Subject: Tapping chuck for our horizontal CAT50 machining centres

We tap M8 to M20 holes in steel. Feed and spindle never stay quite in step, so taps break and threads come out torn. We need a quick-change tapping chuck in which the tap can move lengthwise, both ways, to follow its own pitch. We would take 1,500 a year, at a middle price.

The machine side is CAT50 to ASME B5.50: 7:24 taper, 69.85 mm at the gauge line, 101.6 mm long, flange 98.4 mm. Drive slots are 25.8 mm wide, with floors 37.7 and 35.5 mm from the axis. A data chip, 10 mm across and 4.6 mm deep, goes in the 37.7 mm slot. The pull stud is 1-8 UNC with a 26.2 mm pilot, and pulls up to 25 kN. The gripper needs a 70 mm neck out to 35 mm from the gauge line.

The tap side takes our size 2 (Bilz type) adapters: shank 31 mm across and 35 mm long, two lugs under the flange (16 wide, 5 long, 41 mm across), and a groove of 4 mm radius, 2 mm deep, about 30 mm behind the flange.

It must carry 150 N m in both directions, at up to 1,500 rpm. We want at least 8 mm of movement each way. It should not give below 40 N, nor need more than 100 N at the end, and should return to length within 0.3 mm. If a wrong feed uses up the movement, 2 kN of push or pull must do no damage. The adapter bore must stay within 0.05 mm of the taper's axis, play included.

Adapters are changed at the stopped machine without tools, with no more than 50 N, and one hand should be enough to put one in.

Fully extended, the chuck may reach 160 mm from the gauge line. Beyond the neck it may be 70 mm across. The magazine takes 5 kg without the adapter. Expect flood coolant and chips; we use no through coolant.

The designer's answer:

Sizes are in mm. Positions count from the gauge line, plus toward the tap.

## What the tap asks of the chuck

The hard part is one contradiction: the chuck must pass 150 N m, yet slide along its axis at 40 to 100 N while doing so. The other cases are 25 kN on the stud, 2 kN at either end of the float, and a hand that must work the lock without moving the float. I choose 9 of float each way, for the 8 asked.

## Choices that set the layout

| Question | Option | Result |
|---|---|---|
| Torque across the float | Sliding keys at 15.5 radius | 150,000 / 15.5 = 9.7 kN on the flanks; at friction 0.1 that is 970 N of drag, so the float sticks |
| | **Balls rolling in grooves** | Rolling avoids that drag |
| Centring the float | Two opposed springs | In balance at neutral, so they give at the first newton, not at 40 N |
| | **One preloaded spring between two washers** | The same starting force both ways |
| Place of the spring | Ahead of the drive | Spring and washers are 37.5 long: 141 + 37.5 = 178.5 extended, over 160 |
| | **Inside the spindle's stem, within the body** | No added reach |
| Holding the locking balls | Plain cylinder over them | Leaves slack wherever a groove is deeper than the shallowest it must accept |
| | **5 degree cone** | Wedges the balls and takes up the slack |

So a spindle slides in the body on two bores, 40 in front and 30 behind, with the ball drive between them. Running play is 0.02 on the diameter.

## Passing torque without friction

Three grooves each hold three 6 mm balls on a 15.5 radius. With 40 degree contact, each ball carries 150,000 / (15.5 × 9 × sin 40°) = 1.7 kN. I estimate 3.4 GPa there, against the 4.2 GPa I allow. One ball per groove would carry three times the load, and the stress would rise by the cube root of three to about 4.9 GPa.

The balls travel half as far as the spindle. Two light springs, one on the spindle's shoulder and one on the body's, keep the cage midway, so the balls roll both ways without reaching a groove end.

The stem is weakest under the grooves, where a 24.9 root circle surrounds the 19 spring chamber: 16 × 150,000 × 24.9 / (π × (24.9⁴ − 19⁴)) = 75 MPa, before notch effects. The grooves may double that to 150; the core yields at about 250 in shear, but fatigue is still to be worked out.

In front, two notches drive the adapter's lugs with 4.8 kN each, on flanks 4.4 × 5: about 220 MPa, half the core's yield.

## One spring for both directions

A shoulder screw, 8 × 60, stands in the floor of the body's blind bore. The spring lies on it between two washers. Pushing the tap moves the front washer; pulling it moves the rear one. The wire is 1.8, with 7 working coils of 16.2 mean diameter, which gives 3.59 N/mm. Free length is 47.5 and fitted length 31.5, so it starts at 16 × 3.59 = 57 N and ends at 25 × 3.59 = 90 N.

In compression the spindle's shoulder meets the body. In tension the washers close on a tube between them, and the screw's M6 thread takes the 2 kN at 2,000 / 20.1 = 100 MPa, where class 12.9 yields at 1,080.

## An adapter that goes in with one hand

Three 7 mm balls lock the adapter. In the empty socket a sprung ejector holds them out, and they hold the sleeve back. A new adapter pushes the ejector back 7, the sleeve springs forward 4.2, and its cone drives the balls into the groove. To release, the sleeve is pushed toward the taper.

The ejector spring reaches 19 N at latching and the sleeve spring 42 N at full stroke. Both are below the float's 57 N, so the spindle stays put under the hand.

At 1,500 rpm a locking ball pulls outward with 0.0014 kg × 0.017 m × 157² = 0.6 N, so speed alone doesn't open the sleeve.

## Keeping coolant out and letting air through

The sleeve's skirt still covers the body's nose by at least 5.5 at full tension, and a lip seal wipes the spindle behind it. The stud seat is blind. The spindle displaces 1,257 mm² × 9 = 11 cm³ of air each way, so a porous breather sits in a pocket in the 35.5 drive slot, under the machine's key.

## Materials and processes at 1,500 a year

| Pieces | Material | Process | What it asks of the shape |
|---|---|---|---|
| Body | 20MnCr5 | Turn, mill, case-harden, blacken, grind | Tracks drilled before their bore is opened; relief behind them for the wheel |
| Spindle | 16MnCr5 | Turn, mill, case-harden, grind | Races open at the tail, with a wheel run-out in front |
| Release sleeve | 16MnCr5 | Turn from tube, case-harden, blacken, grind land and cone | Bores reached from either end |
| Stop ring, retainer | 42CrMo4 | Turn and thread heat-treated stock, blacken | A hole or flats for the tool |
| Ejector | 42CrMo4 | Turn, harden | Drilled from its face |
| Washers, seat ring | 42CrMo4 | Part off, harden, grind flat | Plain rings |
| Stop tubes | 42CrMo4 | Drill and part off heat-treated bar | One length for both |
| Ball cage | Brass C360 | Part from tube, drill in a jig | Radial holes |
| Springs | Spring steel | Coil, close the ends | Guided inside or outside |

Forging dies for the body would, I estimate, pay only from about two thousand a year.

Bought: nine 6 mm and three 7 mm balls, two shoulder screws, circlip, lip seal and sintered bronze breather.

## Building it from the nose

1. Press the seal into the body.
2. Stack washers, tubes and spring on the long screw. Fit seat ring and circlip to the spindle, put the stack in its stem and screw in the retainer, which preloads the spring.
3. Add the cage, its springs and greased balls. Slide the spindle in: the balls are 37 across and pass the 39.8 seal lip.
4. Tighten the long screw with a 4 mm key through the socket.
5. Fit sleeve spring, locking balls, sleeve and stop ring, then the ejector with its spring and screw, which closes the key hole. Fit the breather.

## Check against the brief

| Target | Verdict |
|---|---|
| CAT50, stud, chip and gripper sizes | Met: taper 69.85 × 101.6, flange 98.4, slots 25.8 with floors at 37.7 and 35.5, stud 1-8 UNC with pilot 26.2, chip 10 × 4.6, neck 69.85 out to 35 |
| 25 kN on the stud | Met: 34 of thread, about 18 MPa in shear, of some 300 at yield |
| Size 2 adapters | To be tested: the cone takes ball centres from 17.12 to 17.27 only, so bought adapters must be measured |
| 150 N m both ways | Met for static load; ball stress to be tested, and stem fatigue to be worked out |
| 1,500 rpm | Lock met; balance to be tested |
| 8 each way | Met: 9 |
| 40 to 100 N | Start met with the axis level: 57 N, less up to 4 N by the cage springs. End missed at full torque: 90 + 4 N, and rolling drag of about 0.002 × 9 × 1.7 kN = 31 N, make 125 N before seal drag. The float spring must be softer; drag under torque to be tested |
| Return within 0.3 | To be tested: length errors of long screw, rear tube, retainer and stem chamber become dead play, so tighter tolerances must be set |
| 2 kN push | Met: about 10 MPa on the shoulder; the stop tubes close at the same 9, and would see 37 MPa if they met first; all three steels yield above 400 |
| 2 kN pull | To be tested: the float unit holds, but each locking ball presses the cone with about 0.67 kN, an estimated 4.9 GPa, and may dent it. At 4.2 GPa a dent is about 0.0001 of the ball's diameter, and it grows with the sixth power of the stress: 0.0007 × (4.9 / 4.2)⁶ = 0.002 deep. The balls don't roll under this load, so three will do if the sleeve still slides freely after a pull test; if not, the lock needs more balls |
| Bore within 0.05 | To be tested: play alone takes 0.033 at full tension, and runout tolerances must still be set within the 0.017 left |
| Change without tools, 50 N, one hand to insert | Met on spring force: 42 N; freeing the wedged cone to be tested |
| Reach 160 | Met: 141 extended |
| 70 across | Met: 60 |
| 5 kg | Met: 4.4 kg, plus about 0.3 for the pull stud |
| Coolant and chips | To be tested; the breather must not be submerged |
| Middle price | Not costed |

Trade-offs I accept:

- At full tension only 5.7 of the front guide and 5.2 of the rear one still bear, the price of a short chuck.
- The ball grooves leave about 1.2 degrees of backlash.
- There is no separate starting detent, so a large tap may use some compression before it bites.

## A sleeve that a jerk can open

The sleeve weighs about 0.56 kg, so its 35 N holds to about 6 g; a jerk that throws the spindle through its stroke could open the lock and throw out a turning tap. When a tap snaps, the float spring gives 90 N / 1.8 kg = 50 m/s², or 5 g, with spindle, sleeve and adapter taken as 1.8 kg; a blow against the end stop gives more. So the chuck may turn only behind a closed guard, and taps must be snapped at both ends of the float before release; if the sleeve opens, it needs a catch that drops in by itself, which the model doesn't have yet.

The chuck can't be released until it has passed both this test and the pull test.

design.py (build123d, millimetres) builds the pieces and their assembly, and ends with product, the parts list, where each made piece names the folder of its shop programs. Its other words: bodies: what moves as one, the first standing still; joins: how the copies of a body hold; joints: a tree, each at 0 in the pose drawn; after: joints that move first; flexible: thin and springy; stops: copies that meet at the end of a range; couples: gears, screws, belts and cables; followers: pushed along until they touch; springs: their two ends; order: each copy with the way it comes from, and how far; show: about six seconds of the product at work; stands: false if it is held, hung or bolted down; mounted: what a wall, door or bench holds; tube: a soft hose that may be pinched shut; planet: wheels on a carrier; part_of: the larger machine; yearly: how many are made in a year; spec: the ratings, loads, sizes and flows of such a product; aside: pushed off its place meanwhile; tolerances: datums, sizes and fits that matter, by piece.

FILE: design.py
"""CAT50 quick-change tapping chuck with tension and compression float."""
from math import asin, cos, pi, radians, tan

from build123d import *


# Every piece is built along z, nose toward +z. A size that ends in _Z counts from the gauge line.
EDGE, LEAD_IN, CHAMFER, ROOT_R = 0.3, 0.5, 1, 0.5
MILLED_R = 0.75  # roots of the drive slots and notches, against quench cracks
RELIEF_W, RELIEF_DEPTH = 3, 0.5  # run-out for the grinding wheel

# Shank: CAT50, with drive slots as on SK50
GAUGE_D, TAPER, TAPER_L = 69.85, 7 / 24, 101.6
FLANGE_D, FLANGE_BACK_Z, FLANGE_FRONT_Z = 98.4, 3.2, 19.1
VEE_Z, VEE_W, VEE_ANGLE, VEE_ROOT_D, VEE_ROOT_W = 11.1, 7, 60, 91.25, 3.75
SLOT_W, NEAR_FLOOR, FAR_FLOOR = 25.8, 37.7, 35.5
CHIP_D, CHIP_DEPTH = 10, 4.6  # pocket for a DIN 69873 data chip
NECK_D, NECK_Z = 69.85, 35
NOSE_D = 50
NOSE_Z = 63.5
STUD_D, STUD_PITCH, STUD_DEPTH = 25.4, 25.4 / 8, 42  # blind 1-8 UNC for the CAT50 pull stud
STUD_CORE_D, STUD_CORE_DEPTH = 22.225, 47  # 7/8 inch tap drill
PILOT_D, PILOT_DEPTH = 26.2, 8

# Slide: the spindle runs on its journal in front and on the end of its stem behind
FLOAT = 9  # each way
GUIDE_D, STEM_D, GUIDE_PLAY = 40, 30, 0.02
JOURNAL_Z, FLOOR_Z = 43, -35.5
GUIDE_FLOOR_Z = JOURNAL_Z - FLOAT
LEAD_L, LEAD_DEPTH = 1.5, 0.6  # lead the journal into the wiper, and the sleeve onto the barrel
WIPER_D, WIPER_W, WIPER_WALL, LIP_GRIP = 46, 4, 0.8, 0.2  # lip seal in the guide's mouth
VENT_M, VENT_PITCH, VENT_DEPTH = 5, 0.8, 7  # breather and grease hole in the far drive slot
BREATHER_D, BREATHER_H, BREATHER_L, BREATHER_SLOT = 8, 3.5, 4.5, 1

# Ball drive: the cage rolls half as far as the spindle floats, and two light springs keep it in step
BALL_D, ROWS, PER_ROW, BALL_PITCH, BALL_CIRCLE_R = 6, 3, 3, 7.5, 15.5
TRACK_D, CONTACT_ANGLE = 6.25, 40
TRACK_OFFSET = (TRACK_D - BALL_D) / 2 * cos(radians(CONTACT_ANGLE))
CAGE_ROOM_D, CAGE_PLAY, CAGE_L, CAGE_HOLE_D = 33, 0.3, 24, 6.2
CAGE_SPRING_D, CAGE_WIRE, CAGE_COILS, CAGE_SPRING_L, CAGE_FREE_L = 32.5, 1.1, 2, 13, 24  # 2 to 4 N
DRIVE_Z = JOURNAL_Z - CAGE_SPRING_L - CAGE_L / 2
CAGE_FLOOR_Z = DRIVE_Z - CAGE_L / 2 - CAGE_SPRING_L
BALL_STEPS = [(k - (PER_ROW - 1) / 2) * BALL_PITCH for k in range(PER_ROW)]
ROLL = FLOAT / 2
TRACK_END_Z, RACE_END_Z = (DRIVE_Z + side * (BALL_STEPS[-1] + ROLL + 1) for side in (-1, 1))
WHEEL_D, TRACK_RELIEF_D = 24, 38  # the form wheel runs out of the races and into the body's relief

# Float spring unit: it lies in the spindle's stem, on a screw that stands in the floor of the body's bore
SCREW_D, SCREW_L, HEAD_D, HEAD_H, HEAD_KEY = 8, 60, 13, 5.5, 4  # ISO 7379 shoulder screw
SCREW_M, SCREW_PITCH, SCREW_THREAD_L, TAP_DEPTH, DRILL_DEPTH = 6, 1, 11, 13, 15
CHAMBER_D, CHAMBER_Z, HEAD_HOLE_D = 19, FLOOR_Z + SCREW_L, 14
HEAD_HOLE_Z = CHAMBER_Z + HEAD_H + FLOAT + 1
WASHER_D, WASHER_BORE, WASHER_T = 18.5, 8.5, 3
FLOAT_SPRING_D, FLOAT_WIRE, FLOAT_COILS, FLOAT_FREE_L = 18, 1.8, 7, 47.5  # 57 to 90 N
TUBE_D, TUBE_L = 12.5, (SCREW_L - FLOAT) / 2 - WASHER_T  # one between the washers, one behind them
FLOAT_SPRING_L = TUBE_L + FLOAT
RETAINER_Z = FLOOR_Z + TUBE_L
RETAINER_M, RETAINER_PITCH, RETAINER_L = 20, 1, 9
RETAINER_HEAD_D, RETAINER_HEAD_H, RETAINER_FLATS, RETAINER_BORE = 25, 3.5, 22, 13.5
UNDERCUT_D, UNDERCUT_W = 18.4, 2
TAIL_Z = RETAINER_Z - RETAINER_L

# Socket for size 2 quick-change tap adapters (Bilz type): a grooved shank, with two lugs under its flange
SOCKET_D = 31
SHANK_L, LUG_ROOM_D = 35, 41.5
NOTCH_W, NOTCH_DEPTH = 16.1, 6  # drive notches in the rim, for lugs up to 16 wide, 5 long and 41 across
LOCK_Z, LOCK_BALL_D, LOCK_HOLE_D, LOCK_SEAT_R = 102, 7, 7.1, 17
LOCK_R = 17.15  # centres of the balls on the rear flank of an adapter's groove, R4 and 2 deep
LOCK_POSITION = 0.1  # tolerance zone of the ball holes

# Ejector: in the empty socket it holds the balls out, and they hold the sleeve back
EJECTOR_D, EJECTOR_Z, EJECTOR_HEAD_L, EJECT = 30.8, 104, 6, 8
CUP_D, CUP_FLOOR_T, EJECTOR_SCREW_L, POCKET_D = 22, 3, 12, 27
WELL_D, WELL_DEPTH = 18, 20.5  # room for an M20 tap's square and the screw's head
EJECTOR_L = WELL_DEPTH + CUP_FLOOR_T
POCKET_Z = EJECTOR_Z - WELL_DEPTH - EJECTOR_SCREW_L
EJECTOR_SPRING_D, EJECTOR_WIRE, EJECTOR_COILS, EJECTOR_FREE_L = 26, 1.5, 4, 41  # 13 to 20 N
EJECTOR_SPRING_L = EJECTOR_Z - EJECTOR_HEAD_L - POCKET_Z
OPEN_R = (EJECTOR_D + LOCK_BALL_D) / 2

# Spindle: lengths count back from its face
FACE_Z, RIM_D = 132, 38.8
SPINDLE_L = FACE_Z - TAIL_Z
SOCKET_DEPTH = FACE_Z - EJECTOR_Z + EJECTOR_HEAD_L + EJECT
SEATED = SHANK_L - (FACE_Z - EJECTOR_Z)  # how far an adapter pushes the ejector
LAND_D, LAND_PLAY, BARREL_L = 41, 0.08, 55
SEAT_D, SEAT_BORE, SEAT_T = 50, 40.1, 2
SEAT_Z = FACE_Z - BARREL_L - SEAT_T
CLIP_GROOVE_D, CLIP_GROOVE_W, CLIP_T, CLIP_D, CLIP_GAP = 37.5, 1.85, 1.75, 46.3, 3  # DIN 471
CLIP_LUG_D, CLIP_EYE_D, CLIP_LUG_ANGLE = 6, 2.5, 11

# Stop ring
RING_D, RING_FACE_Z, BEVEL = 47.5, 131, 1.5
RING_Z, RING_M, RING_PITCH, RING_RELIEF_D = 118, 40, 1, 38.4
HOOK_D, HOOK_DEPTH, HOOK_Z = 2.6, 2, 126  # for a pin spanner, bared by pushing the sleeve back
RING_L, RIM_L, RING_THREAD_L = RING_FACE_Z - RING_Z, FACE_Z - RING_Z, FACE_Z - NOTCH_DEPTH - RING_Z

# Release sleeve, drawn held back by the balls: lengths count back from its face
SLEEVE_D, SLEEVE_Z, SLEEVE_L = 60, 127.5, 83
GRIP_L, VEE_DEPTH, HEEL_D = 38, 1.7, 58.5
LINES, LINE_FIRST, LINE_PITCH, LINE_W, LINE_DEPTH = 3, 9, 5.8, 0.5, 0.3
LATCH, TAKE_UP, PULL_BACK = 4.2, 0.3, 3  # forward to lock, on to the stop ring, and back to the seat ring
MOUTH_D, BALL_ROOM_D, SPRING_ROOM_D, SKIRT_D = 47.8, 45.3, 48.3, 50.5
HOLLOW_D, HEEL_L = 55, 5  # a light skirt: the spring keeps the sleeve shut up to 6 g
CONE_ANGLE, RAMP_ANGLE = 5, 45  # the cone wedges the balls and locks itself
SLEEVE_SPRING_D, SLEEVE_WIRE, SLEEVE_COILS = 46, 2, 2
SLEEVE_SPRING_L, SLEEVE_FREE_L = 16.5, 57  # 35 N locked, 39 N open


def slope(degrees):
    return tan(radians(degrees))


def taper_r(z):
    return (GAUGE_D + TAPER * z) / 2


def ramp_z(r):
    """Where the sleeve's ramp, which rests on the open balls, has this radius."""
    return LOCK_Z - SLEEVE_Z + (r - OPEN_R - LOCK_BALL_D / 2 / cos(radians(RAMP_ANGLE))) / slope(RAMP_ANGLE)


def rims(part, *places):
    """The round edges at the given (diameter, z)."""
    return [e for e in part.edges().filter_by(GeomType.CIRCLE)
            if any(abs(2 * e.radius - d) + (e.arc_center - Vector(0, 0, z)).length < 0.01 for d, z in places)]


UP = (Align.CENTER, Align.CENTER, Align.MIN)
DOWN = (Align.CENTER, Align.CENTER, Align.MAX)
VEE_FOOT_R = FLANGE_D / 2 - (VEE_W - VEE_ROOT_W) / 2 / slope(VEE_ANGLE / 2)

# The sleeve's bore as (r, z): stop shoulder, ball room, ramp and locking cone; then land, spring room and skirt
CONE_RISE = LOCK_R + LOCK_BALL_D / 2 / cos(radians(CONE_ANGLE)) - LAND_D / 2
CONE_BACK = LOCK_Z - SLEEVE_Z - LATCH - CONE_RISE / slope(CONE_ANGLE)
CONE_R = LAND_D / 2 + (ramp_z(LAND_D / 2) - CONE_BACK) / (1 / slope(CONE_ANGLE) - 1 / slope(RAMP_ANGLE))
SEAT_FACE = SEAT_Z + SEAT_T - SLEEVE_Z
SPRING_FACE, STOP_FACE = SEAT_FACE + SLEEVE_SPRING_L, SEAT_FACE + PULL_BACK
MOUTH_FACE = RING_Z - LATCH - TAKE_UP - SLEEVE_Z
SLEEVE_FRONT_BORE = [
    (MOUTH_D / 2, 0), (MOUTH_D / 2, MOUTH_FACE), (BALL_ROOM_D / 2, MOUTH_FACE),
    (BALL_ROOM_D / 2, ramp_z(BALL_ROOM_D / 2)), (CONE_R, ramp_z(CONE_R)), (LAND_D / 2, CONE_BACK)]
SLEEVE_REAR_BORE = [
    (LAND_D / 2, SPRING_FACE + LEAD_DEPTH), (LAND_D / 2 + LEAD_DEPTH, SPRING_FACE), (SPRING_ROOM_D / 2, SPRING_FACE),
    (SPRING_ROOM_D / 2, STOP_FACE), (HOLLOW_D / 2, STOP_FACE),
    (HOLLOW_D / 2, HEEL_L - SLEEVE_L + (HOLLOW_D - SKIRT_D) / 2), (SKIRT_D / 2, HEEL_L - SLEEVE_L),
    (SKIRT_D / 2, EDGE - SLEEVE_L), (SKIRT_D / 2 + EDGE, -SLEEVE_L)]


def make_body():
    with BuildPart() as body:
        # taper, flange, neck and nose
        with BuildSketch(Plane.XZ):
            Polygon((0, -TAPER_L), (taper_r(-TAPER_L), -TAPER_L), (GAUGE_D / 2, 0), (GAUGE_D / 2, FLANGE_BACK_Z),
                    (FLANGE_D / 2, FLANGE_BACK_Z), (FLANGE_D / 2, FLANGE_FRONT_Z), (NECK_D / 2, FLANGE_FRONT_Z),
                    (NECK_D / 2, NECK_Z), (NOSE_D / 2, NECK_Z), (NOSE_D / 2, NOSE_Z), (0, NOSE_Z), align=None)
        revolve(axis=Axis.Z)
        chamfer(rims(body, (2 * taper_r(-TAPER_L), -TAPER_L), (NECK_D, NECK_Z)), CHAMFER)
        chamfer(rims(body, (FLANGE_D, FLANGE_BACK_Z), (FLANGE_D, FLANGE_FRONT_Z), (NOSE_D, NOSE_Z)), EDGE)
        fillet(rims(body, (NOSE_D, NECK_Z), (NECK_D, FLANGE_FRONT_Z), (GAUGE_D, FLANGE_BACK_Z)), ROOT_R)
        # gripper groove, and the reliefs of guide, tracks and stem bore
        with BuildSketch(Plane.XZ):
            with Locations((0, VEE_Z)):
                half = [(VEE_ROOT_D / 2, VEE_ROOT_W / 2), (VEE_FOOT_R, VEE_ROOT_W / 2), (FLANGE_D / 2, VEE_W / 2)]
                Polygon(*[(r, -z) for r, z in half], *reversed(half), align=None)
            for d, z in ((GUIDE_D, GUIDE_FLOOR_Z), (STEM_D, FLOOR_Z)):
                with Locations((0, z)):
                    Rectangle(d / 2 + RELIEF_DEPTH, RELIEF_W, align=Align.MIN)
            with Locations((0, CAGE_FLOOR_Z)):
                Rectangle(TRACK_RELIEF_D / 2, TRACK_END_Z - CAGE_FLOOR_Z, align=Align.MIN)
        revolve(axis=Axis.Z, mode=Mode.SUBTRACT)
        # wiper seat, guide, cage room and stem bore, each with its lead-in
        for d, mouth, floor, lead in ((WIPER_D, NOSE_Z, NOSE_Z - WIPER_W, EDGE),
                                      (GUIDE_D, NOSE_Z - WIPER_W, GUIDE_FLOOR_Z, EDGE),
                                      (CAGE_ROOM_D, GUIDE_FLOOR_Z, TRACK_END_Z, CHAMFER),
                                      (STEM_D, CAGE_FLOOR_Z, FLOOR_Z, EDGE)):
            with Locations((0, 0, mouth)):
                Cylinder(d / 2, mouth - floor, align=DOWN, mode=Mode.SUBTRACT)
                Cone(d / 2, d / 2 + lead, lead, align=DOWN, mode=Mode.SUBTRACT)
        # ball tracks, and the thread of the shoulder screw
        with Locations((0, 0, TRACK_END_Z)), PolarLocations(BALL_CIRCLE_R - TRACK_OFFSET, ROWS):
            Cylinder(TRACK_D / 2, GUIDE_FLOOR_Z - TRACK_END_Z, align=UP, mode=Mode.SUBTRACT)
        with Locations((0, 0, FLOOR_Z)):
            Hole(SCREW_M / 2, TAP_DEPTH)
            Hole((SCREW_M - SCREW_PITCH) / 2, DRILL_DEPTH)
        # seat of the pull stud
        with Locations(Plane.YX.offset(TAPER_L)):
            CounterSinkHole(PILOT_D / 2, PILOT_D / 2 + CHAMFER, PILOT_DEPTH, 60)
            Hole(STUD_D / 2, STUD_DEPTH)
            Hole(STUD_CORE_D / 2, STUD_CORE_DEPTH)
        # drive slots, chip pocket, and the breather's pocket opposite
        with BuildSketch():
            with Locations((0, -NEAR_FLOOR - SLOT_W / 2), (0, FAR_FLOOR + SLOT_W / 2)):
                RectangleRounded(SLOT_W, SLOT_W, MILLED_R)
        extrude(amount=NECK_Z, mode=Mode.SUBTRACT)
        with Locations(Plane.XZ.offset(NEAR_FLOOR) * Pos(0, VEE_Z)):
            Hole(CHIP_D / 2, CHIP_DEPTH)
        with Locations(Plane.ZX.offset(FAR_FLOOR) * Pos(VEE_Z, 0)):
            CounterBoreHole(VENT_M / 2, CHIP_D / 2, CHIP_DEPTH, CHIP_DEPTH + VENT_DEPTH)
            Hole((VENT_M - VENT_PITCH) / 2, FAR_FLOOR)
    return body.part


def make_spindle():
    barrel_d, guide_d, stem_d = LAND_D - LAND_PLAY, GUIDE_D - GUIDE_PLAY, STEM_D - GUIDE_PLAY
    journal, race_r = JOURNAL_Z - FACE_Z, BALL_CIRCLE_R + TRACK_OFFSET
    # a race is open at the tail, and runs out at the radius of the form wheel
    with BuildPart() as race:
        with BuildLine(Plane.XZ):
            straight = Line((race_r, -SPINDLE_L), (race_r, RACE_END_Z - FACE_Z))
            JernArc(straight @ 1, (0, 1), (WHEEL_D - TRACK_D) / 2, -60)
        with BuildSketch(Plane.XY.offset(-SPINDLE_L)), Locations((race_r, 0)):
            Circle(TRACK_D / 2)
        sweep()
    with BuildPart() as spindle:
        # stem, journal, barrel, the stop ring's thread and rim
        with BuildSketch(Plane.XZ):
            Polygon((0, -SPINDLE_L), (stem_d / 2, -SPINDLE_L), (stem_d / 2, journal), (guide_d / 2 - LEAD_DEPTH, journal),
                    (guide_d / 2, journal + LEAD_L), (guide_d / 2, -BARREL_L), (barrel_d / 2, -BARREL_L),
                    (barrel_d / 2, -RIM_L), (RING_M / 2, -RIM_L), (RING_M / 2, -NOTCH_DEPTH - CHAMFER),
                    (RIM_D / 2, -NOTCH_DEPTH), (RIM_D / 2, 0), (0, 0), align=None)
            # snap ring groove, and the reliefs of thread and socket
            with Locations((GUIDE_D / 2, SEAT_Z - FACE_Z - CLIP_GROOVE_W / 2)):
                Rectangle(GUIDE_D - CLIP_GROOVE_D, CLIP_GROOVE_W, mode=Mode.SUBTRACT)
            with Locations((RING_M / 2, CLIP_GROOVE_W / 2 - RIM_L)):
                Rectangle(RING_M - RING_RELIEF_D, CLIP_GROOVE_W, mode=Mode.SUBTRACT)
            with Locations((0, -SOCKET_DEPTH)):
                Rectangle(SOCKET_D / 2 + RELIEF_DEPTH, RELIEF_W, align=Align.MIN, mode=Mode.SUBTRACT)
        revolve(axis=Axis.Z)
        # socket and ejector pocket; the key hole leads to the shoulder screw, and the ejector's screw shuts it
        CounterBoreHole(POCKET_D / 2, SOCKET_D / 2, SOCKET_DEPTH, FACE_Z - POCKET_Z)
        Hole(SCREW_M / 2, FACE_Z - POCKET_Z + TAP_DEPTH)
        Hole((SCREW_M - SCREW_PITCH) / 2)
        # retainer thread, spring chamber and room for the screw's head
        with Locations(Plane.YX.offset(SPINDLE_L)):
            Hole(RETAINER_M / 2, RETAINER_L + 2 * RETAINER_PITCH)
            CounterBoreHole(HEAD_HOLE_D / 2, CHAMBER_D / 2, CHAMBER_Z - TAIL_Z, HEAD_HOLE_Z - TAIL_Z)
        chamfer(rims(spindle, (RIM_D, 0)), EDGE)
        chamfer(rims(spindle, (SOCKET_D, 0), (stem_d, -SPINDLE_L)), LEAD_IN)
        fillet(rims(spindle, (stem_d, journal)), ROOT_R)
        with PolarLocations(0, ROWS):
            add(race.part, mode=Mode.SUBTRACT)
        # drive notches
        with BuildSketch(Plane.YZ):
            RectangleRounded(NOTCH_W, 2 * NOTCH_DEPTH, MILLED_R)
        extrude(amount=RIM_D, both=True, mode=Mode.SUBTRACT)
        # holes of the locking balls: their round ends leave a lip in the socket
        with Locations((0, 0, LOCK_Z - FACE_Z)), PolarLocations(LOCK_SEAT_R, ROWS), Locations(Rot(0, 90, 0)):
            Cylinder(LOCK_HOLE_D / 2, LOCK_BALL_D, align=UP, mode=Mode.SUBTRACT)
            Sphere(LOCK_HOLE_D / 2, mode=Mode.SUBTRACT)
    return spindle.part


def make_release_sleeve():
    with BuildPart() as sleeve:
        with BuildSketch(Plane.XZ):
            Polygon(*SLEEVE_FRONT_BORE, *SLEEVE_REAR_BORE, (HEEL_D / 2, -SLEEVE_L),
                    (SLEEVE_D / 2, BEVEL - SLEEVE_L), (SLEEVE_D / 2, 0), align=None)
            # V-groove behind the grip, and the grip's fine rings
            with Locations((SLEEVE_D / 2, -GRIP_L)):
                RegularPolygon(VEE_DEPTH, 4, mode=Mode.SUBTRACT)
            with Locations([(SLEEVE_D / 2, -LINE_FIRST - k * LINE_PITCH) for k in range(LINES)]):
                Rectangle(LINE_W, 2 * LINE_DEPTH, mode=Mode.SUBTRACT)
        revolve(axis=Axis.Z)
        chamfer(rims(sleeve, (SLEEVE_D, 0)), BEVEL)
        fillet(rims(sleeve, (SLEEVE_D - 2 * VEE_DEPTH, -GRIP_L), (MOUTH_D, MOUTH_FACE),
                    (SPRING_ROOM_D, SPRING_FACE)), ROOT_R)
    return sleeve.part


def make_stop_ring():
    with BuildPart() as ring:
        Cylinder(RING_D / 2, RING_L, align=UP)
        with Locations((0, 0, RING_L)):
            CounterBoreHole(RING_M / 2, LUG_ROOM_D / 2, RING_L - RING_THREAD_L)
        chamfer(rims(ring, (RING_D, RING_L)), BEVEL)
        chamfer(rims(ring, (RING_D, 0)), EDGE)
        with Locations(Plane.YZ.offset(RING_D / 2) * Pos(0, HOOK_Z - RING_Z)):
            Hole(HOOK_D / 2, HOOK_DEPTH)
    return ring.part


def make_retainer():
    with BuildPart() as retainer:
        Cylinder(UNDERCUT_D / 2, RETAINER_L, align=UP)
        Cylinder(RETAINER_M / 2, RETAINER_L - UNDERCUT_W, align=UP)
        with Locations((0, 0, RETAINER_L)):
            Cylinder(RETAINER_HEAD_D / 2, RETAINER_HEAD_H, align=UP)
        chamfer(rims(retainer, (RETAINER_M, 0)), CHAMFER)
        chamfer(rims(retainer, (RETAINER_HEAD_D, RETAINER_L + RETAINER_HEAD_H)), EDGE)
        Hole(RETAINER_BORE / 2)
        # spanner flats
        with Locations((0, 0, RETAINER_L)), GridLocations(0, RETAINER_FLATS + RETAINER_HEAD_D, 1, 2):
            Box(RETAINER_HEAD_D, RETAINER_HEAD_D, RETAINER_HEAD_H, align=UP, mode=Mode.SUBTRACT)
    return retainer.part


def make_ejector():
    with BuildPart() as ejector:
        Cylinder(EJECTOR_D / 2, EJECTOR_HEAD_L, align=DOWN)
        Cylinder(CUP_D / 2, EJECTOR_L, align=DOWN)
        CounterBoreHole(WASHER_BORE / 2, WELL_D / 2, WELL_DEPTH)
        chamfer(rims(ejector, (EJECTOR_D, 0), (EJECTOR_D, -EJECTOR_HEAD_L), (CUP_D, -EJECTOR_L)), LEAD_IN)
        fillet(rims(ejector, (CUP_D, -EJECTOR_HEAD_L)), ROOT_R)
    return ejector.part


def make_ball_cage():
    with BuildPart() as cage:
        add(tube(CAGE_ROOM_D - CAGE_PLAY, STEM_D + CAGE_PLAY, CAGE_L, EDGE))
        with Locations([(0, 0, CAGE_L / 2 + z) for z in BALL_STEPS]), PolarLocations(BALL_CIRCLE_R, ROWS):
            Cylinder(CAGE_HOLE_D / 2, BALL_D, rotation=(0, 90, 0), mode=Mode.SUBTRACT)
    return cage.part


def tube(outer, bore, length, edge=0):
    with BuildPart() as part:
        Cylinder(outer / 2, length, align=UP)
        if edge:
            chamfer(part.edges().filter_by(GeomType.CIRCLE), edge)
        Hole(bore / 2)
    return part.part


def make_stop_washer():
    return tube(WASHER_D, WASHER_BORE, WASHER_T, EDGE)


def make_stop_tube():
    return tube(TUBE_D, WASHER_BORE, TUBE_L, EDGE)


def make_seat_ring():
    return tube(SEAT_D, SEAT_BORE, SEAT_T, EDGE)


def make_float_spring():
    return tube(FLOAT_SPRING_D, FLOAT_SPRING_D - 2 * FLOAT_WIRE, FLOAT_SPRING_L)


def make_sleeve_spring():
    return tube(SLEEVE_SPRING_D, SLEEVE_SPRING_D - 2 * SLEEVE_WIRE, SLEEVE_SPRING_L)


def make_cage_spring():
    return tube(CAGE_SPRING_D, CAGE_SPRING_D - 2 * CAGE_WIRE, CAGE_SPRING_L)


def make_ejector_spring():
    return tube(EJECTOR_SPRING_D, EJECTOR_SPRING_D - 2 * EJECTOR_WIRE, EJECTOR_SPRING_L)


def make_breather():
    with BuildPart() as breather:
        Cylinder(BREATHER_D / 2, BREATHER_H, align=UP)
        Cylinder(VENT_M / 2, BREATHER_L, align=DOWN)
        Cylinder(VENT_M / 4, BREATHER_L, align=DOWN, mode=Mode.SUBTRACT)  # the air goes on through the porous head
        with Locations((0, 0, BREATHER_H)):
            Box(BREATHER_D, BREATHER_SLOT, BREATHER_SLOT, align=DOWN, mode=Mode.SUBTRACT)
    return breather.part


def make_shoulder_screw(length=SCREW_L):
    with BuildPart() as screw:
        Cylinder(HEAD_D / 2, HEAD_H, align=DOWN)
        Cylinder(SCREW_D / 2, length, align=UP)
        Cylinder(SCREW_M / 2, length + SCREW_THREAD_L, align=UP)
        with BuildSketch(Plane.XY.offset(-HEAD_H)):
            RegularPolygon(HEAD_KEY / 2, 6, major_radius=False)
        extrude(amount=0.6 * HEAD_H, mode=Mode.SUBTRACT)
    return screw.part


def make_ejector_screw():
    return make_shoulder_screw(EJECTOR_SCREW_L)


def make_snap_ring():
    with BuildPart() as clip:
        with BuildSketch():
            Circle(CLIP_D / 2)
            with PolarLocations((CLIP_GROOVE_D + CLIP_LUG_D) / 2 - 0.1, 2, -CLIP_LUG_ANGLE, 4 * CLIP_LUG_ANGLE):
                Circle(CLIP_LUG_D / 2)
                Circle(CLIP_EYE_D / 2, mode=Mode.SUBTRACT)
            Circle(CLIP_GROOVE_D / 2, mode=Mode.SUBTRACT)
            Rectangle(CLIP_D, CLIP_GAP, align=(Align.MIN, Align.CENTER), mode=Mode.SUBTRACT)
        extrude(amount=CLIP_T)
    return clip.part


def make_ball(d):
    with BuildPart() as ball:
        Sphere(d / 2)
    return ball.part


def make_wiper():
    lip, case = (GUIDE_D - LIP_GRIP) / 2, WIPER_D / 2
    with BuildPart() as wiper:
        with BuildSketch(Plane.XZ):
            Polygon((lip + WIPER_WALL, 0), (case, 0), (case, WIPER_W), (case - WIPER_WALL, WIPER_W),
                    (case - WIPER_WALL, WIPER_WALL), (lip + 2 * WIPER_WALL, WIPER_WALL),
                    (lip + EDGE, WIPER_W), (lip, WIPER_W - EDGE), align=None)
        revolve(axis=Axis.Z)
    return wiper.part


# The axis lies level, nose toward -x.
FORWARD, BACK = [-1, 0, 0], [1, 0, 0]
ANGLES = [k * 360 / ROWS for k in range(ROWS)]
DRIVE_BALLS = dict(enumerate([(DRIVE_Z + z, BALL_CIRCLE_R, a) for z in BALL_STEPS for a in ANGLES], 1))
LOCK_BALLS = dict(enumerate(ANGLES, 1))


def place(z, r=0, angle=0):
    return Location((0, 0, FLANGE_D / 2), (0, -90, 0)) * Rot(0, 0, angle) * Pos(r, 0, z)


def point(z, r=0, angle=0):
    return list(place(z, r, angle).position)


def outward(angle):
    return list(place(0, 0, angle).x_axis.direction)


def thread(male, d, pitch, z0, z1):
    return {"male": male, "d": d, "pitch": pitch, "from": [0, 0, z0], "to": [0, 0, z1]}


if __name__ == "__main__":
    drive_ball, locking_ball = make_ball(BALL_D), make_ball(LOCK_BALL_D)
    washer, stop_tube, cage_spring = make_stop_washer(), make_stop_tube(), make_cage_spring()
    assembly = Compound(children=[
        place(0) * make_body(),  # Body-1
        place(FACE_Z) * make_spindle(),  # Spindle-1
        place(SLEEVE_Z) * make_release_sleeve(),  # Release sleeve-1
        place(RING_Z) * make_stop_ring(),  # Stop ring-1
        place(SEAT_Z + SEAT_T) * make_sleeve_spring(),  # Sleeve spring-1
        place(SEAT_Z) * make_seat_ring(),  # Seat ring-1
        place(SEAT_Z - CLIP_T) * make_snap_ring(),  # Snap ring-1
        *[place(LOCK_Z, OPEN_R, a) * locking_ball for a in ANGLES],  # Locking ball
        place(EJECTOR_Z) * make_ejector(),  # Ejector-1
        place(POCKET_Z) * make_ejector_spring(),  # Ejector spring-1
        place(POCKET_Z + EJECTOR_SCREW_L) * Rot(180, 0, 0) * make_ejector_screw(),  # Ejector screw-1
        *[place(*spot) * drive_ball for spot in DRIVE_BALLS.values()],  # Drive ball
        place(DRIVE_Z - CAGE_L / 2) * make_ball_cage(),  # Ball cage-1
        place(JOURNAL_Z - CAGE_SPRING_L) * cage_spring,  # Cage spring-1
        place(CAGE_FLOOR_Z) * cage_spring,  # Cage spring-2
        place(NOSE_Z - WIPER_W) * make_wiper(),  # Wiper-1
        place(VEE_Z, FAR_FLOOR - CHIP_DEPTH, 90) * Rot(0, 90, 0) * make_breather(),  # Breather-1
        place(RETAINER_Z) * Rot(180, 0, 0) * make_retainer(),  # Retainer-1
        place(CHAMBER_Z) * Rot(180, 0, 0) * make_shoulder_screw(),  # Shoulder screw-1
        place(RETAINER_Z) * washer,  # Stop washer-1
        place(CHAMBER_Z - WASHER_T) * washer,  # Stop washer-2
        place(RETAINER_Z + WASHER_T) * stop_tube,  # Stop tube-1
        place(FLOOR_Z) * stop_tube,  # Stop tube-2
        place(RETAINER_Z + WASHER_T) * make_float_spring(),  # Float spring-1
    ])

TORQUE, THRUST = 150_000, 2000  # N mm for an M20 tap; N assumed for a feed that overruns the float
NOTCH_R = (SOCKET_D + RIM_D) / 4
FLANK_ANGLE = asin(NOTCH_W / 2 / NOTCH_R) * 180 / pi
CASE_STEEL = "case-hardening steel 16MnCr5"
BODY_STEEL = "case-hardening steel 20MnCr5"
product = {
    "name": "CAT50 quick-change tapping chuck, tension and compression",
    "yearly": 1500,
    "part_of": "machining centre",
    "stands": False,
    "mounted": ["Body-1"],
    "pieces": {
        # the body is blackened, then only its taper, flange rim, nose and guide are ground bright
        "Body": {"folder": "body", "material": BODY_STEEL, "finish": "bright steel", "threads": [
            thread(False, STUD_D, STUD_PITCH, PILOT_DEPTH - TAPER_L, STUD_DEPTH - TAPER_L),
            thread(False, SCREW_M, SCREW_PITCH, FLOOR_Z, FLOOR_Z - TAP_DEPTH)]},
        "Spindle": {"folder": "spindle", "material": CASE_STEEL, "finish": "bright steel", "threads": [
            thread(False, SCREW_M, SCREW_PITCH, POCKET_Z - FACE_Z, POCKET_Z - FACE_Z - TAP_DEPTH),
            thread(False, RETAINER_M, RETAINER_PITCH, -SPINDLE_L, RETAINER_L + 2 * RETAINER_PITCH - SPINDLE_L),
            thread(True, RING_M, RING_PITCH, -NOTCH_DEPTH, CLIP_GROOVE_W - RIM_L)]},
        "Release sleeve": {"folder": "release_sleeve", "material": CASE_STEEL, "finish": "blackened steel"},
        "Stop ring": {"folder": "stop_ring", "material": "alloy steel 42CrMo4", "finish": "blackened steel",
                      "threads": [thread(False, RING_M, RING_PITCH, 0, RING_THREAD_L)]},
        "Seat ring": {"folder": "seat_ring", "material": "alloy steel 42CrMo4", "finish": "blackened steel"},
        "Retainer": {"folder": "retainer", "material": "alloy steel 42CrMo4", "finish": "blackened steel",
                     "threads": [thread(True, RETAINER_M, RETAINER_PITCH, 0, RETAINER_L - UNDERCUT_W)]},
        "Ejector": {"folder": "ejector", "material": "alloy steel 42CrMo4", "finish": "steel"},
        "Ball cage": {"folder": "ball_cage", "material": "brass C360", "finish": "brass"},
        "Stop washer": {"folder": "stop_washer", "material": "alloy steel 42CrMo4", "finish": "steel"},
        "Stop tube": {"folder": "stop_tube", "material": "alloy steel 42CrMo4", "finish": "blackened steel"},
        "Float spring": {"folder": "float_spring", "material": "spring steel", "finish": "steel"},
        "Cage spring": {"folder": "cage_spring", "material": "spring steel", "finish": "steel"},
        "Sleeve spring": {"folder": "sleeve_spring", "material": "spring steel", "finish": "blackened steel"},
        "Ejector spring": {"folder": "ejector_spring", "material": "spring steel", "finish": "blackened steel"},
        "Drive ball": {"bought": f"BALL {BALL_D}"},
        "Locking ball": {"bought": f"BALL {LOCK_BALL_D}"},
        # NBR moulded on a steel ring, sold oversize for its seat
        "Wiper": {"bought": f"lip seal {GUIDE_D}x{WIPER_D}x{WIPER_W}", "material": "rubber NBR",
                  "finish": "black rubber", "grams": 3},
        "Breather": {"bought": "sintered bronze breather M5, slotted", "material": "sintered bronze", "finish": "bronze",
                     "grams": 2, "threads": [thread(True, VENT_M, VENT_PITCH, 0, -BREATHER_L)]},
        "Snap ring": {"bought": f"circlip DIN 471 {GUIDE_D}x{CLIP_T}", "material": "spring steel",
                      "finish": "blackened steel", "grams": 6, "flexible": True},
        **{name: {"bought": f"shoulder screw ISO 7379 {SCREW_D}x{length} M{SCREW_M}, 12.9",
                  "material": "alloy steel 42CrMo4", "finish": "blackened steel", "grams": grams,
                  "threads": [thread(True, SCREW_M, SCREW_PITCH, length, length + SCREW_THREAD_L)]}
           for name, length, grams in (("Shoulder screw", SCREW_L, 31), ("Ejector screw", EJECTOR_SCREW_L, 12))},
    },
    # the ball holes are placed from the face that the adapter seats on, so that the balls come to lie under the cone
    "tolerances": {"Spindle": {"general": "ISO 2768-mK", "datums": [[0, NOTCH_R, 0], [0, SOCKET_D / 2, -RIM_L]], "features": [
        {"at": list((Rot(0, 0, a) * Pos(OPEN_R, 0, LOCK_Z - FACE_Z)).position), "d": LOCK_HOLE_D, "position": LOCK_POSITION}
        for a in ANGLES]}},
    "bodies": {
        "body": ["Body-1", "Wiper-1", "Breather-1", "Shoulder screw-1", "Stop tube-2"],
        "spindle": ["Spindle-1", "Retainer-1", "Stop ring-1", "Seat ring-1", "Snap ring-1", "Sleeve spring-1",
                    "Ejector screw-1", "Ejector spring-1", "Float spring-1"],
        "cage": ["Ball cage-1", "Cage spring-1", "Cage spring-2"],
        **{f"drive ball {k}": [f"Drive ball-{k}"] for k in DRIVE_BALLS},
        "sleeve": ["Release sleeve-1"],
        "ejector": ["Ejector-1"],
        "rear washer": ["Stop washer-1"],
        "tube": ["Stop tube-1"],
        "front washer": ["Stop washer-2"],
        **{f"ball {k}": [f"Locking ball-{k}"] for k in LOCK_BALLS},
    },
    "joins": [["Wiper-1", "Body-1", "press"], ["Snap ring-1", "Spindle-1", "snap"]],
    "joints": [
        {"name": "float", "type": "slide", "on": "body", "moves": "spindle", "at": point(DRIVE_Z), "axis": FORWARD,
         "range": [-FLOAT, FLOAT]},
        {"name": "rolling", "type": "slide", "on": "body", "moves": "cage", "at": point(DRIVE_Z), "axis": FORWARD,
         "range": [-ROLL, ROLL]},
        *[{"name": f"spin {k}", "type": "hinge", "on": "cage", "moves": f"drive ball {k}", "at": point(z, r, a),
           "axis": outward(a + 90)} for k, (z, r, a) in DRIVE_BALLS.items()],
        {"name": "rear washer", "type": "slide", "on": "spindle", "moves": "rear washer", "at": point(RETAINER_Z),
         "axis": FORWARD, "range": [0, FLOAT]},
        {"name": "front washer", "type": "slide", "on": "body", "moves": "front washer", "at": point(CHAMBER_Z),
         "axis": BACK, "range": [0, FLOAT]},
        {"name": "tube play", "type": "slide", "on": "rear washer", "moves": "tube", "at": point(RETAINER_Z + WASHER_T),
         "axis": FORWARD, "range": [0, FLOAT]},
        # an adapter pushes the ejector back; then the sleeve springs forward and drives the balls into its groove
        {"name": "eject", "type": "slide", "on": "spindle", "moves": "ejector", "at": point(LOCK_Z), "axis": BACK,
         "range": [0, EJECT]},
        {"name": "release", "type": "slide", "on": "spindle", "moves": "sleeve", "at": point(LOCK_Z), "axis": BACK,
         "range": [-LATCH - TAKE_UP, PULL_BACK], "after": {"eject": SEATED}},
        *[{"name": f"unlock {k}", "type": "slide", "on": "spindle", "moves": f"ball {k}", "at": point(LOCK_Z, OPEN_R, a),
           "axis": outward(a), "range": [LOCK_SEAT_R - OPEN_R, (BALL_ROOM_D - LOCK_BALL_D) / 2 - OPEN_R]}
          for k, a in LOCK_BALLS.items()],
    ],
    "couples": [
        {"follows": "rolling", "drive": "float", "ratio": ROLL / FLOAT, "between": ["Drive ball-1", "Body-1"],
         "friction": True, "planet": True},
        *[{"follows": f"spin {k}", "drive": "float", "ratio": 180 / (pi * BALL_D), "between": [f"Drive ball-{k}", "Spindle-1"],
           "friction": True, "planet": True} for k in DRIVE_BALLS],
    ],
    "followers": [
        {"joint": "rear washer", "between": ["Stop washer-1", "Stop tube-2"], "toward": -1},
        {"joint": "front washer", "between": ["Stop washer-2", "Spindle-1"], "toward": -1},
        # the flank of the adapter's groove presses the balls out against the sleeve
        *[{"joint": f"unlock {k}", "between": [f"Locking ball-{k}", "Release sleeve-1"], "toward": 1} for k in LOCK_BALLS],
    ],
    "stops": [
        {"joint": "float", "at": -FLOAT, "between": ["Spindle-1", "Body-1"]},
        {"joint": "float", "at": FLOAT, "between": ["Stop tube-1", "Stop washer-2"]},
        {"joint": "eject", "at": 0, "between": ["Ejector-1", "Ejector screw-1"]},
        {"joint": "eject", "at": EJECT, "between": ["Ejector-1", "Spindle-1"]},
        {"joint": "release", "at": -LATCH - TAKE_UP, "between": ["Release sleeve-1", "Stop ring-1"]},
        {"joint": "release", "at": PULL_BACK, "between": ["Release sleeve-1", "Seat ring-1"]},
    ],
    "springs": [{"copy": copy, "from": [rear, point(z)], "to": [front, point(z + length)]} for copy, rear, front, z, length in (
        ("Float spring-1", "rear washer", "front washer", RETAINER_Z + WASHER_T, FLOAT_SPRING_L),
        ("Sleeve spring-1", "spindle", "sleeve", SEAT_Z + SEAT_T, SLEEVE_SPRING_L),
        ("Ejector spring-1", "spindle", "ejector", POCKET_Z, EJECTOR_SPRING_L),
        ("Cage spring-1", "cage", "spindle", JOURNAL_Z - CAGE_SPRING_L, CAGE_SPRING_L),
        ("Cage spring-2", "body", "cage", CAGE_FLOOR_Z, CAGE_SPRING_L))],
    "order": [
        {"put": ["Body-1"]},
        {"put": ["Wiper-1"], "from": FORWARD, "travel": 10},
        {"group": "spring unit", "steps": [
            {"put": ["Shoulder screw-1"]},
            *[{"put": [copy], "from": BACK, "travel": 80}
              for copy in ("Stop washer-2", "Stop tube-1", "Float spring-1", "Stop washer-1", "Stop tube-2")]]},
        {"group": "spindle unit", "steps": [
            {"put": ["Spindle-1"]},
            # the retainer, screwed home with a spanner and thread locker, preloads the float spring
            *[{"put": [copy], "from": BACK, "travel": 130} for copy in (
                "Seat ring-1", "Snap ring-1", "@spring unit", "Retainer-1", "Cage spring-1", "Ball cage-1", "Cage spring-2")],
            *[{"put": [f"Drive ball-{k}"], "from": outward(a), "travel": 20} for k, (z, r, a) in DRIVE_BALLS.items()]]},
        # the caged balls pass the wiper; then a long key tightens the shoulder screw through the socket, with thread locker
        {"put": ["@spindle unit"], "from": FORWARD, "travel": 120},
        {"put": ["Sleeve spring-1"], "from": FORWARD, "travel": 60},
        *[{"put": [f"Locking ball-{k}"], "from": outward(a), "travel": 15} for k, a in LOCK_BALLS.items()],
        # the balls lie on their lips while the sleeve's land passes
        {"put": ["Release sleeve-1"], "from": FORWARD, "travel": 95,
         "aside": {f"Locking ball-{k}": [(LOCK_SEAT_R - OPEN_R) * c for c in outward(a)] for k, a in LOCK_BALLS.items()}},
        # with the sleeve held back, stop ring and ejector screw go to their shoulders with thread locker
        *[{"put": [copy], "from": FORWARD, "travel": 80}
          for copy in ("Stop ring-1", "Ejector spring-1", "Ejector-1", "Ejector screw-1")],
        {"put": ["Breather-1"], "from": outward(90), "travel": 25},
    ],
    "show": [
        {"move": {"eject": SEATED}, "seconds": 0.7},
        {"move": {"release": -LATCH}, "seconds": 0.3},
        *[{"move": {"float": to}, "seconds": seconds} for to, seconds in ((-FLOAT, 1), (FLOAT, 2), (0, 1))],
        {"move": {"release": 0}, "seconds": 0.6},
        {"move": {"eject": 0}, "seconds": 0.4},
    ],
    "spec": {
        "size": [TAPER_L + FACE_Z, None, FLANGE_D],
        "mates": [["Body-1", "CAT50 holder"], ["Body-1", "CAT50 stud seat"], ["Spindle-1", "quick-change tap adapter size 2"]],
        "grams": 4400,
        "work": [{"drive": "release", "by": "hand", "out": "release", "travel": LATCH + TAKE_UP + PULL_BACK}],
        # an M20 tap's torque as two forces in the notches, and the feed's thrust at either end of the float
        "loads": [*[{"on": "Spindle-1", "newtons": TORQUE / (2 * NOTCH_R * cos(radians(FLANK_ANGLE))), "way": outward(a + 90),
                     "at": point(FACE_Z - NOTCH_DEPTH / 2, NOTCH_R, a + FLANK_ANGLE)} for a in (0, 180)],
                  {"joint": "float", "newtons": THRUST}],
    },
}
